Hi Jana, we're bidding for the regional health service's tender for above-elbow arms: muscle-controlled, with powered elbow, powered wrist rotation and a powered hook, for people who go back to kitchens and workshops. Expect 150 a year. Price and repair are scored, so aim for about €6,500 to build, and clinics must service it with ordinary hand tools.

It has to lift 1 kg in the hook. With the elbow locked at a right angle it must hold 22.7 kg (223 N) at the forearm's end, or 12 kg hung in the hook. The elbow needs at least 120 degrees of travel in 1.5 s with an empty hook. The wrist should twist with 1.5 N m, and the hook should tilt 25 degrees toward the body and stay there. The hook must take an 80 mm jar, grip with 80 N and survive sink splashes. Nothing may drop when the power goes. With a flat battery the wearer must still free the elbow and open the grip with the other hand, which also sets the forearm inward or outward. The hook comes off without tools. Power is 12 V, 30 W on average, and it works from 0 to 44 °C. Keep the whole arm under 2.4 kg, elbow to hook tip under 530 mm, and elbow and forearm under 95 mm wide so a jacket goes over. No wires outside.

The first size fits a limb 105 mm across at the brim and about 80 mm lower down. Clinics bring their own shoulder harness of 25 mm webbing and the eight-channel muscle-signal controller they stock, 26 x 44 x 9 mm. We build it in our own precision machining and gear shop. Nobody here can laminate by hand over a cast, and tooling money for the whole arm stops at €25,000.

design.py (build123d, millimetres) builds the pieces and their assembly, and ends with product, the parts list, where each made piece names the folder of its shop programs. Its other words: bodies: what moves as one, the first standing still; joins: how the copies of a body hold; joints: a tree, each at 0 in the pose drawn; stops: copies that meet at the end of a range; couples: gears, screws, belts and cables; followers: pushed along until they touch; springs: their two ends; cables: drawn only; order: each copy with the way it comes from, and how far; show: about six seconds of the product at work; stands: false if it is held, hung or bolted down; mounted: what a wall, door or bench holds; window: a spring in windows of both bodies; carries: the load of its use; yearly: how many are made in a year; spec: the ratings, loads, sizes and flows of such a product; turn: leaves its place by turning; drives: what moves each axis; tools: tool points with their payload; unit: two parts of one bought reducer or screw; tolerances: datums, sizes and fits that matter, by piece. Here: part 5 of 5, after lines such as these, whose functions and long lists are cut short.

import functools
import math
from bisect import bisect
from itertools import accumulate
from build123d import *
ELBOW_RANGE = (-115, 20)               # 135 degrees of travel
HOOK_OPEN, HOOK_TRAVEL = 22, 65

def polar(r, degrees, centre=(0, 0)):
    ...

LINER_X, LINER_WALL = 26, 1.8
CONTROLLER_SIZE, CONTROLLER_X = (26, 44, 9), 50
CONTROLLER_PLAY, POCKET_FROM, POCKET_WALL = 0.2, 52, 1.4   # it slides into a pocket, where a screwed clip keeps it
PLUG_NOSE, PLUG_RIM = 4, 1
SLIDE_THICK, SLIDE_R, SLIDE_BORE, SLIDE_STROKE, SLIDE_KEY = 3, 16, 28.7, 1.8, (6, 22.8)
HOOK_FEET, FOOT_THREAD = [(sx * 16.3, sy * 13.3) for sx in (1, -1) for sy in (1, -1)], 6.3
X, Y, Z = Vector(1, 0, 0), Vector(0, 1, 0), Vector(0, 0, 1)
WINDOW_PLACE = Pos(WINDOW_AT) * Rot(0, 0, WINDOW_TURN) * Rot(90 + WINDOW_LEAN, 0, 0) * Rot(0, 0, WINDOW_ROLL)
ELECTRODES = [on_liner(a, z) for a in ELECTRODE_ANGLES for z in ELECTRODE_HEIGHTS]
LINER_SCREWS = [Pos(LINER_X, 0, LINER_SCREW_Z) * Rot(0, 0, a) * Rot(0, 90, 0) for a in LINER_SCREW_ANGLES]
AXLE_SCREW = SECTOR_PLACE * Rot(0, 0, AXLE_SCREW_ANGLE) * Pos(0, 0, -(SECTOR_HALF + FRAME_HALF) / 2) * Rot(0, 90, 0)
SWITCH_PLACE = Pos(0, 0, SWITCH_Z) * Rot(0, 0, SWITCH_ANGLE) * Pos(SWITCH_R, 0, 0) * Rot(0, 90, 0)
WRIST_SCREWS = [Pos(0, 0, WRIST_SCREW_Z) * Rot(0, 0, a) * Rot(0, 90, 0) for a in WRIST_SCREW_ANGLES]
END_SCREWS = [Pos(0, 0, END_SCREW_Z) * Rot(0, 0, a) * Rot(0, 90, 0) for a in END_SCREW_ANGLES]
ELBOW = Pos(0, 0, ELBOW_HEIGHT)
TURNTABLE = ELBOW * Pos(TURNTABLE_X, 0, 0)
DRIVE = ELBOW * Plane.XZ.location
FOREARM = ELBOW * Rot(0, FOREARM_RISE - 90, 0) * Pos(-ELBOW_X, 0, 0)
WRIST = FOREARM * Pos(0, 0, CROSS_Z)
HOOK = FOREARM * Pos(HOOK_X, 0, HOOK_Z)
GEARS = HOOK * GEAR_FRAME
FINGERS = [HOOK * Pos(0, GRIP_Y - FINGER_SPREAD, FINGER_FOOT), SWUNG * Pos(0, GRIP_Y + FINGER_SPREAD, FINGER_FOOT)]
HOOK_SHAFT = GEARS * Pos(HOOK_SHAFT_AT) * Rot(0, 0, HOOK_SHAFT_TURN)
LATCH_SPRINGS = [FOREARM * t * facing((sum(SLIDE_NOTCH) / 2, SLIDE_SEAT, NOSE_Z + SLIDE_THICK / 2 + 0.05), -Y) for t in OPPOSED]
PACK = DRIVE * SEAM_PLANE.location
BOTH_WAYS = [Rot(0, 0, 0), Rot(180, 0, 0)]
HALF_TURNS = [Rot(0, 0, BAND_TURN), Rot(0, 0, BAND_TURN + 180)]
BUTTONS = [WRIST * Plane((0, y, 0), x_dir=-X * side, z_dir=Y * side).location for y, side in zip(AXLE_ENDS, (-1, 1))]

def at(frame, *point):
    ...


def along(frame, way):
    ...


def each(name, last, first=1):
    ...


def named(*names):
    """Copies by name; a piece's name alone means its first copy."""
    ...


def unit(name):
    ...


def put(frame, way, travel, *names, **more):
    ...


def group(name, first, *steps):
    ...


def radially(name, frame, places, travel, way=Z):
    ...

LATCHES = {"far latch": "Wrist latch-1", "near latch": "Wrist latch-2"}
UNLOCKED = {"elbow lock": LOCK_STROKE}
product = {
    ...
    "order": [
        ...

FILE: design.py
        group("motor side", "Motor plate", put(DRIVE, Z, 15, "Axle bearing", "Output bush", "Large bush", "Plate grommet"), put(DRIVE, -Z, 20, "Lay shaft"),
              put(DRIVE, -Z, 45, "Unlock fork"), put(DRIVE, -Z, 60, unit("Elbow")), put(DRIVE, Z, 12, each("Elbow motor screw", 3))),
        put(DRIVE, Z, 60, "@motor side"), put(DRIVE, Z, 15, each("Post screw", 2), "Lock wheel"), put(DRIVE, Z, 12, "Elbow pinion"),
        put(DRIVE, -Z, 12, "Angle sensor", "Angle sensor rotor"), put(DRIVE, -Z, 12, "Sensor screw"),
        put(DRIVE, polar(1, 130), 90, "Elbow housing"), put(DRIVE, -X, 20, each("Front screw", 2)),
        *radially("Trim ring", DRIVE, BOTH_WAYS, 10), *radially("Trim screw", DRIVE, BOTH_WAYS, 15),
        put(DRIVE, Z, 12, "Computer socket"), put(DRIVE, Z, 10, "Oval button"),
        put(DRIVE, -Z, 65, "Unlock rod"), put(DRIVE, Y, 20, "Rod clip", "Fork screw", "Ball plunger-3"), put(DRIVE, -Z, 15, "Unlock knob"),
        group("forearm frame", "Forearm frame", put(FOREARM, -X, 30, "Elbow sector", "Load gauge"), put(DRIVE, Z, 30, each("Sector pin", 3)),
              put(FOREARM, X, 10, "Flexion buffer")),
        put(DRIVE, polar(1, 128), 60, "@forearm frame"), put(DRIVE, Z, 70, "Elbow axle"), put(FOREARM * AXLE_SCREW, Z, 15, "Axle screw"),
        {"put": named("Rear shell"), "turn": {"at": at(DRIVE, 0, 0), "axis": along(DRIVE, -Z), "angle": ELBOW_RANGE[1] - 1},
         "path": [along(FOREARM, (2.4, 0, 6.8)), along(FOREARM, Z * 200)]},
        put(FOREARM, X, 15, each("Shell screw", 2)), *radially("Cheek pin", DRIVE, BOTH_WAYS, 15),
        group("electronics", "Board carrier", {"put": named("Control board"), "path": [along(FOREARM, X * 1.3), along(FOREARM, Z * -130)]},
              put(FOREARM, X, 12, each("Board screw", 4)), put(FOREARM * SWITCH_PLACE, Z, 12, "Power switch"), put(FOREARM, -Y, 15, "Mode button")),
        put(FOREARM, Z, 135, "@electronics"), put(FOREARM, -Y, 15, each("Carrier screw", 2)),
        put(FOREARM, Z, 170, "Forearm cover"), put(FOREARM, X, 15, "Cover screw"),
        group("rotator drive", "End plate", put(FOREARM, -Z, 15, unit("Rotator")), put(FOREARM, Z, 12, each("Rotator motor screw", 2), "Coaxial plug"),
              put(FOREARM, Z, 12, "Rotator pinion"), put(FOREARM, -Z, 40, each("Spacer", 4)), put(FOREARM, -Z, 40, "Rotator board"),
              put(FOREARM, -Z, 40, "Motor cap"), put(FOREARM, -Z, 45, each("Cap screw", 4))),
        group("latch", "Lock ring", *[put(FOREARM, -Z, 10, copy) for copy in LATCHES.values()], put(FOREARM, -Z, 10, each("Latch spring", 2))),
        group("spindle", "Wrist socket", put(FOREARM, -Z, 30, "Rotator bearing outer ring", "Rotator bearing inner ring")),   # the flange lies on the anvil
        group("rotator", "Rotator body", put(FOREARM, -Z, 22, "Pinion bush"), put(FOREARM, -Z, 22, "Rotator bush"),
              put(FOREARM, Z, 35, "@spindle"), put(FOREARM, -Z, 20, "Tolerance ring"),
              put(FOREARM, -Z, 20, "Rotator gear"), put(FOREARM, -Z, 20, "Retaining ring"), put(FOREARM, -Z, 40, "@rotator drive"),
              put(FOREARM, Z, 10, "@latch"), put(FOREARM, Z, 12, each("Ring screw", 4)),
              *radially("End screw", FOREARM, END_SCREWS, 10), put(FOREARM, -Z, 70, "Rotator seal")),
        put(FOREARM, Z, 75, "@rotator"), *radially("Wrist screw", FOREARM, WRIST_SCREWS, 15),
        group("bridge", "Pinion bridge", put(GEARS, Z, 15, "Hook pinion")),
        group("hook drive", "Hook lid", put(GEARS, Z, 12, "Small bush-2", "Ball plunger-2"), put(GEARS, -Z, 10, "@bridge"), put(GEARS, Z, 12, each("Bridge screw", 2)),
              put(GEARS, Z, 20, unit("Hook")), put(GEARS, -Z, 15, each("Hook motor screw", 3))),
        group("finger", "Finger sector", put(GEARS, Z, 15, "Pivot bush"), put(FINGERS[1], Z, 12, "Finger stud-2"), put(FINGERS[1], Z, 25, "Moving finger"),
              put(GEARS, -Z, 15, each("Finger pin", 4, 3)), put(FINGERS[1], -Y, 8, "Finger lining-2")),
        group("hook", "Hook chassis", put(GEARS, -Z, 30, "Small bush", "Pivot pin", "Plate grommet-3", "Finger base"), put(GEARS, -X, 15, each("Finger base screw", 2), "Hook switch"),
              put(HOOK, Z, 12, "Finger stud"), put(HOOK, Z, 25, "Fixed finger"), put(GEARS, -Z, 20, each("Finger pin", 2)), put(HOOK, Y, 8, "Finger lining"),
              put(GEARS, -Z, 30, "Hook shaft", each("Sector wiper", 2)), put(GEARS, -Z, 60, "@finger"), put(GEARS, -Z, 70, "@hook drive"), put(GEARS, -Z, 12, each("Lid screw", 3)),
              put(GEARS, -Z, 22, "Release lever"), put(GEARS, -Z, 20, "Dog plate"), put(GEARS, -Z, 20, "Hook wheel"), put(GEARS, -Z, 15, "Release spring"),
              put(HOOK_SHAFT, -X, 10, "Shaft clip"), put(GEARS, Z, 25, "Motor cover"), put(GEARS, -Z, 25, "Gear cover"),
              put(GEARS, Z, 30, each("Hook cover screw", 2)), put(GEARS, -Z, 30, each("Hook cover screw", 4, 3))),
        group("hook plate", "Hook plate", put(WRIST, X, 15, "Wrist bush-3"), put(WRIST, -X, 15, "Wrist bush-4"), put(WRIST, Z, 10, each("Spacer", 6, 5), "Hook grommet"),
              put(WRIST, Z, 10, "Hook board"), put(WRIST, Z, 12, each("Hook board screw", 2))),
        group("cross", "Wrist cross", put(WRIST, Z, 22, "Cross sleeve"), put(WRIST, Y, 15, "Spring peg"), put(WRIST, X, 15, "Spring peg-2"),
              put(WRIST, -X, 15, "Spring peg-3"), put(WRIST, Y, 15, "Wrist spring")),
        group("lock button", "Lock button", put(WRIST, Y, 8, "Wrist lock pin")), group("unlock button", "Lock button-2", put(WRIST, -Y, 8, "Guide pin")),
        group("coaxial socket", "Coaxial socket", put(WRIST, Z, 12, "Coaxial seal")),
        group("terminal device", "Wrist plug", put(WRIST, -Z, 10, each("Drive pin", 2)), put(WRIST, Z, 22, "@coaxial socket"), put(WRIST, Z, 10, "Wrist base"),
              put(WRIST, Z, 35, each("Base screw", 4)), put(WRIST, Y, 12, "Wrist bush"), put(WRIST, -Y, 12, "Wrist bush-2"), put(WRIST, Z, 30, "@cross"),
              put(WRIST, -Y, 45, "Wrist axle"), put(WRIST, Y, 15, "Spring peg-4"), put(WRIST, Z, 20, "Ball plunger"), put(WRIST, -Y, 20, "@lock button"),
              put(WRIST, Y, 15, "@unlock button"), *radially("Button screw", Pos(), BUTTONS, 15), put(WRIST, Z, 30, "@hook plate"),
              put(WRIST, X, 25, "Cross pin"), put(WRIST, -X, 25, "Cross pin-2"), put(WRIST, Z, 20, "@hook"),
              *[{"put": [f"Hook screw-{k + 1}"], "path": [along(WRIST, -Z * 15), along(WRIST, (2 * x, 2 * y))]} for k, (x, y) in enumerate(HOOK_FEET)]),
        put(FOREARM, Z, 30, "@terminal device", aside={copy: along(place, Z * SLIDE_STROKE) for copy, place in zip(LATCHES.values(), LATCH_SPRINGS)}),
        put(ELBOW, Z, 20, "Turntable plate"), put(ELBOW, Z, 20, each("Turntable screw", 6), "Friction washer", "Turntable socket"),
        {"put": named("Turntable plug"), "path": [[0, -PLUG_NOSE - 1, 0], [0, 0, 20]]},
        group("liner", "Liner", *radially("Electrode", ELBOW, ELECTRODES, 10, -Z), *radially("Electrode tag", ELBOW, ELECTRODES, 8),
              *radially("Electrode nut", ELBOW, ELECTRODES, 8)),
        group("socket", "Socket frame", put(ELBOW, -Z, 15, "Collar"), put(ELBOW, -Z, 15, "Slip ring", "Slip ring rotor"), put(ELBOW, -Z, 10, "Slip ring driver"),
              {"put": named("Pattern controller"), "path": [[LINER_X - CONTROLLER_X, 0, CONTROLLER_PLAY / 2], [0, 0, 170]]},
              {"put": named("Electrode plug"), "path": [[-PLUG_NOSE - 2, 0, 0], [0, 0, 170]]},
              put(ELBOW, Z, 170, "Controller clip"), put(ELBOW, Z, 170, "Controller screw"),
              put(ELBOW * WINDOW_PLACE, Z, 10, "Button board"), put(ELBOW * WINDOW_PLACE, Z, 10, "Window"), put(ELBOW, Z, 130, "@liner"),
              *radially("Liner nut", ELBOW, LINER_SCREWS, 10, -Z), *radially("Liner screw", ELBOW, LINER_SCREWS, 10)),
        put(ELBOW, Z, 15, "@socket"), *radially("Band half", TURNTABLE, HALF_TURNS, 45, -Y), *radially("Band spring", TURNTABLE, HALF_TURNS, 30, -Y),
        *radially("Band screw", TURNTABLE, HALF_TURNS, 30, -Y),
        group("battery lid", "Battery lid", put(PACK, X, 8, "Protection module", "Pack fuse"), put(DRIVE, -X, 12, "Battery plug")),
        group("battery", "Battery case", *[put(PACK, -X, 35, cell) for cell in each("Cell", 3)], put(DRIVE, -X, 40, "@battery lid")),
        put(DRIVE, X, 60, "@battery"),
    ],
    "show": [
        {"move": UNLOCKED, "seconds": 0.3},
        {"move": {"elbow": -80, "turntable": 20, "hook": 35}, "seconds": 1.4},
        {"move": {"wrist rotation": 90, "wrist flexion": -20}, "seconds": 0.9},
        {"move": {"hook": -HOOK_OPEN, "wrist flexion": 0}, "seconds": 1},
        {"move": {"elbow": 10, "turntable": 0}, "seconds": 1.4},
        {"move": {"elbow": 0, "wrist rotation": 0, "hook": 0}, "seconds": 1},
        {"move": {"elbow lock": 0}, "seconds": 0.3},
    ],
    "tolerances": {"together": [["Forearm frame", "Elbow sector"]]},   # the three pin holes are matched with a carbide reamer at assembly
    "stands": False,
    "mounted": ["Socket frame-1"],
    "carries": [{"on": ["Fixed finger-1"], "newtons": 10}],
    "spec": {"grams": 1916, "volts": 12, "watts": 30, "celsius": [0, 44], "loads": [{"on": "Rotator body-1", "newtons": 223, "way": along(FOREARM, -X)}]},
}
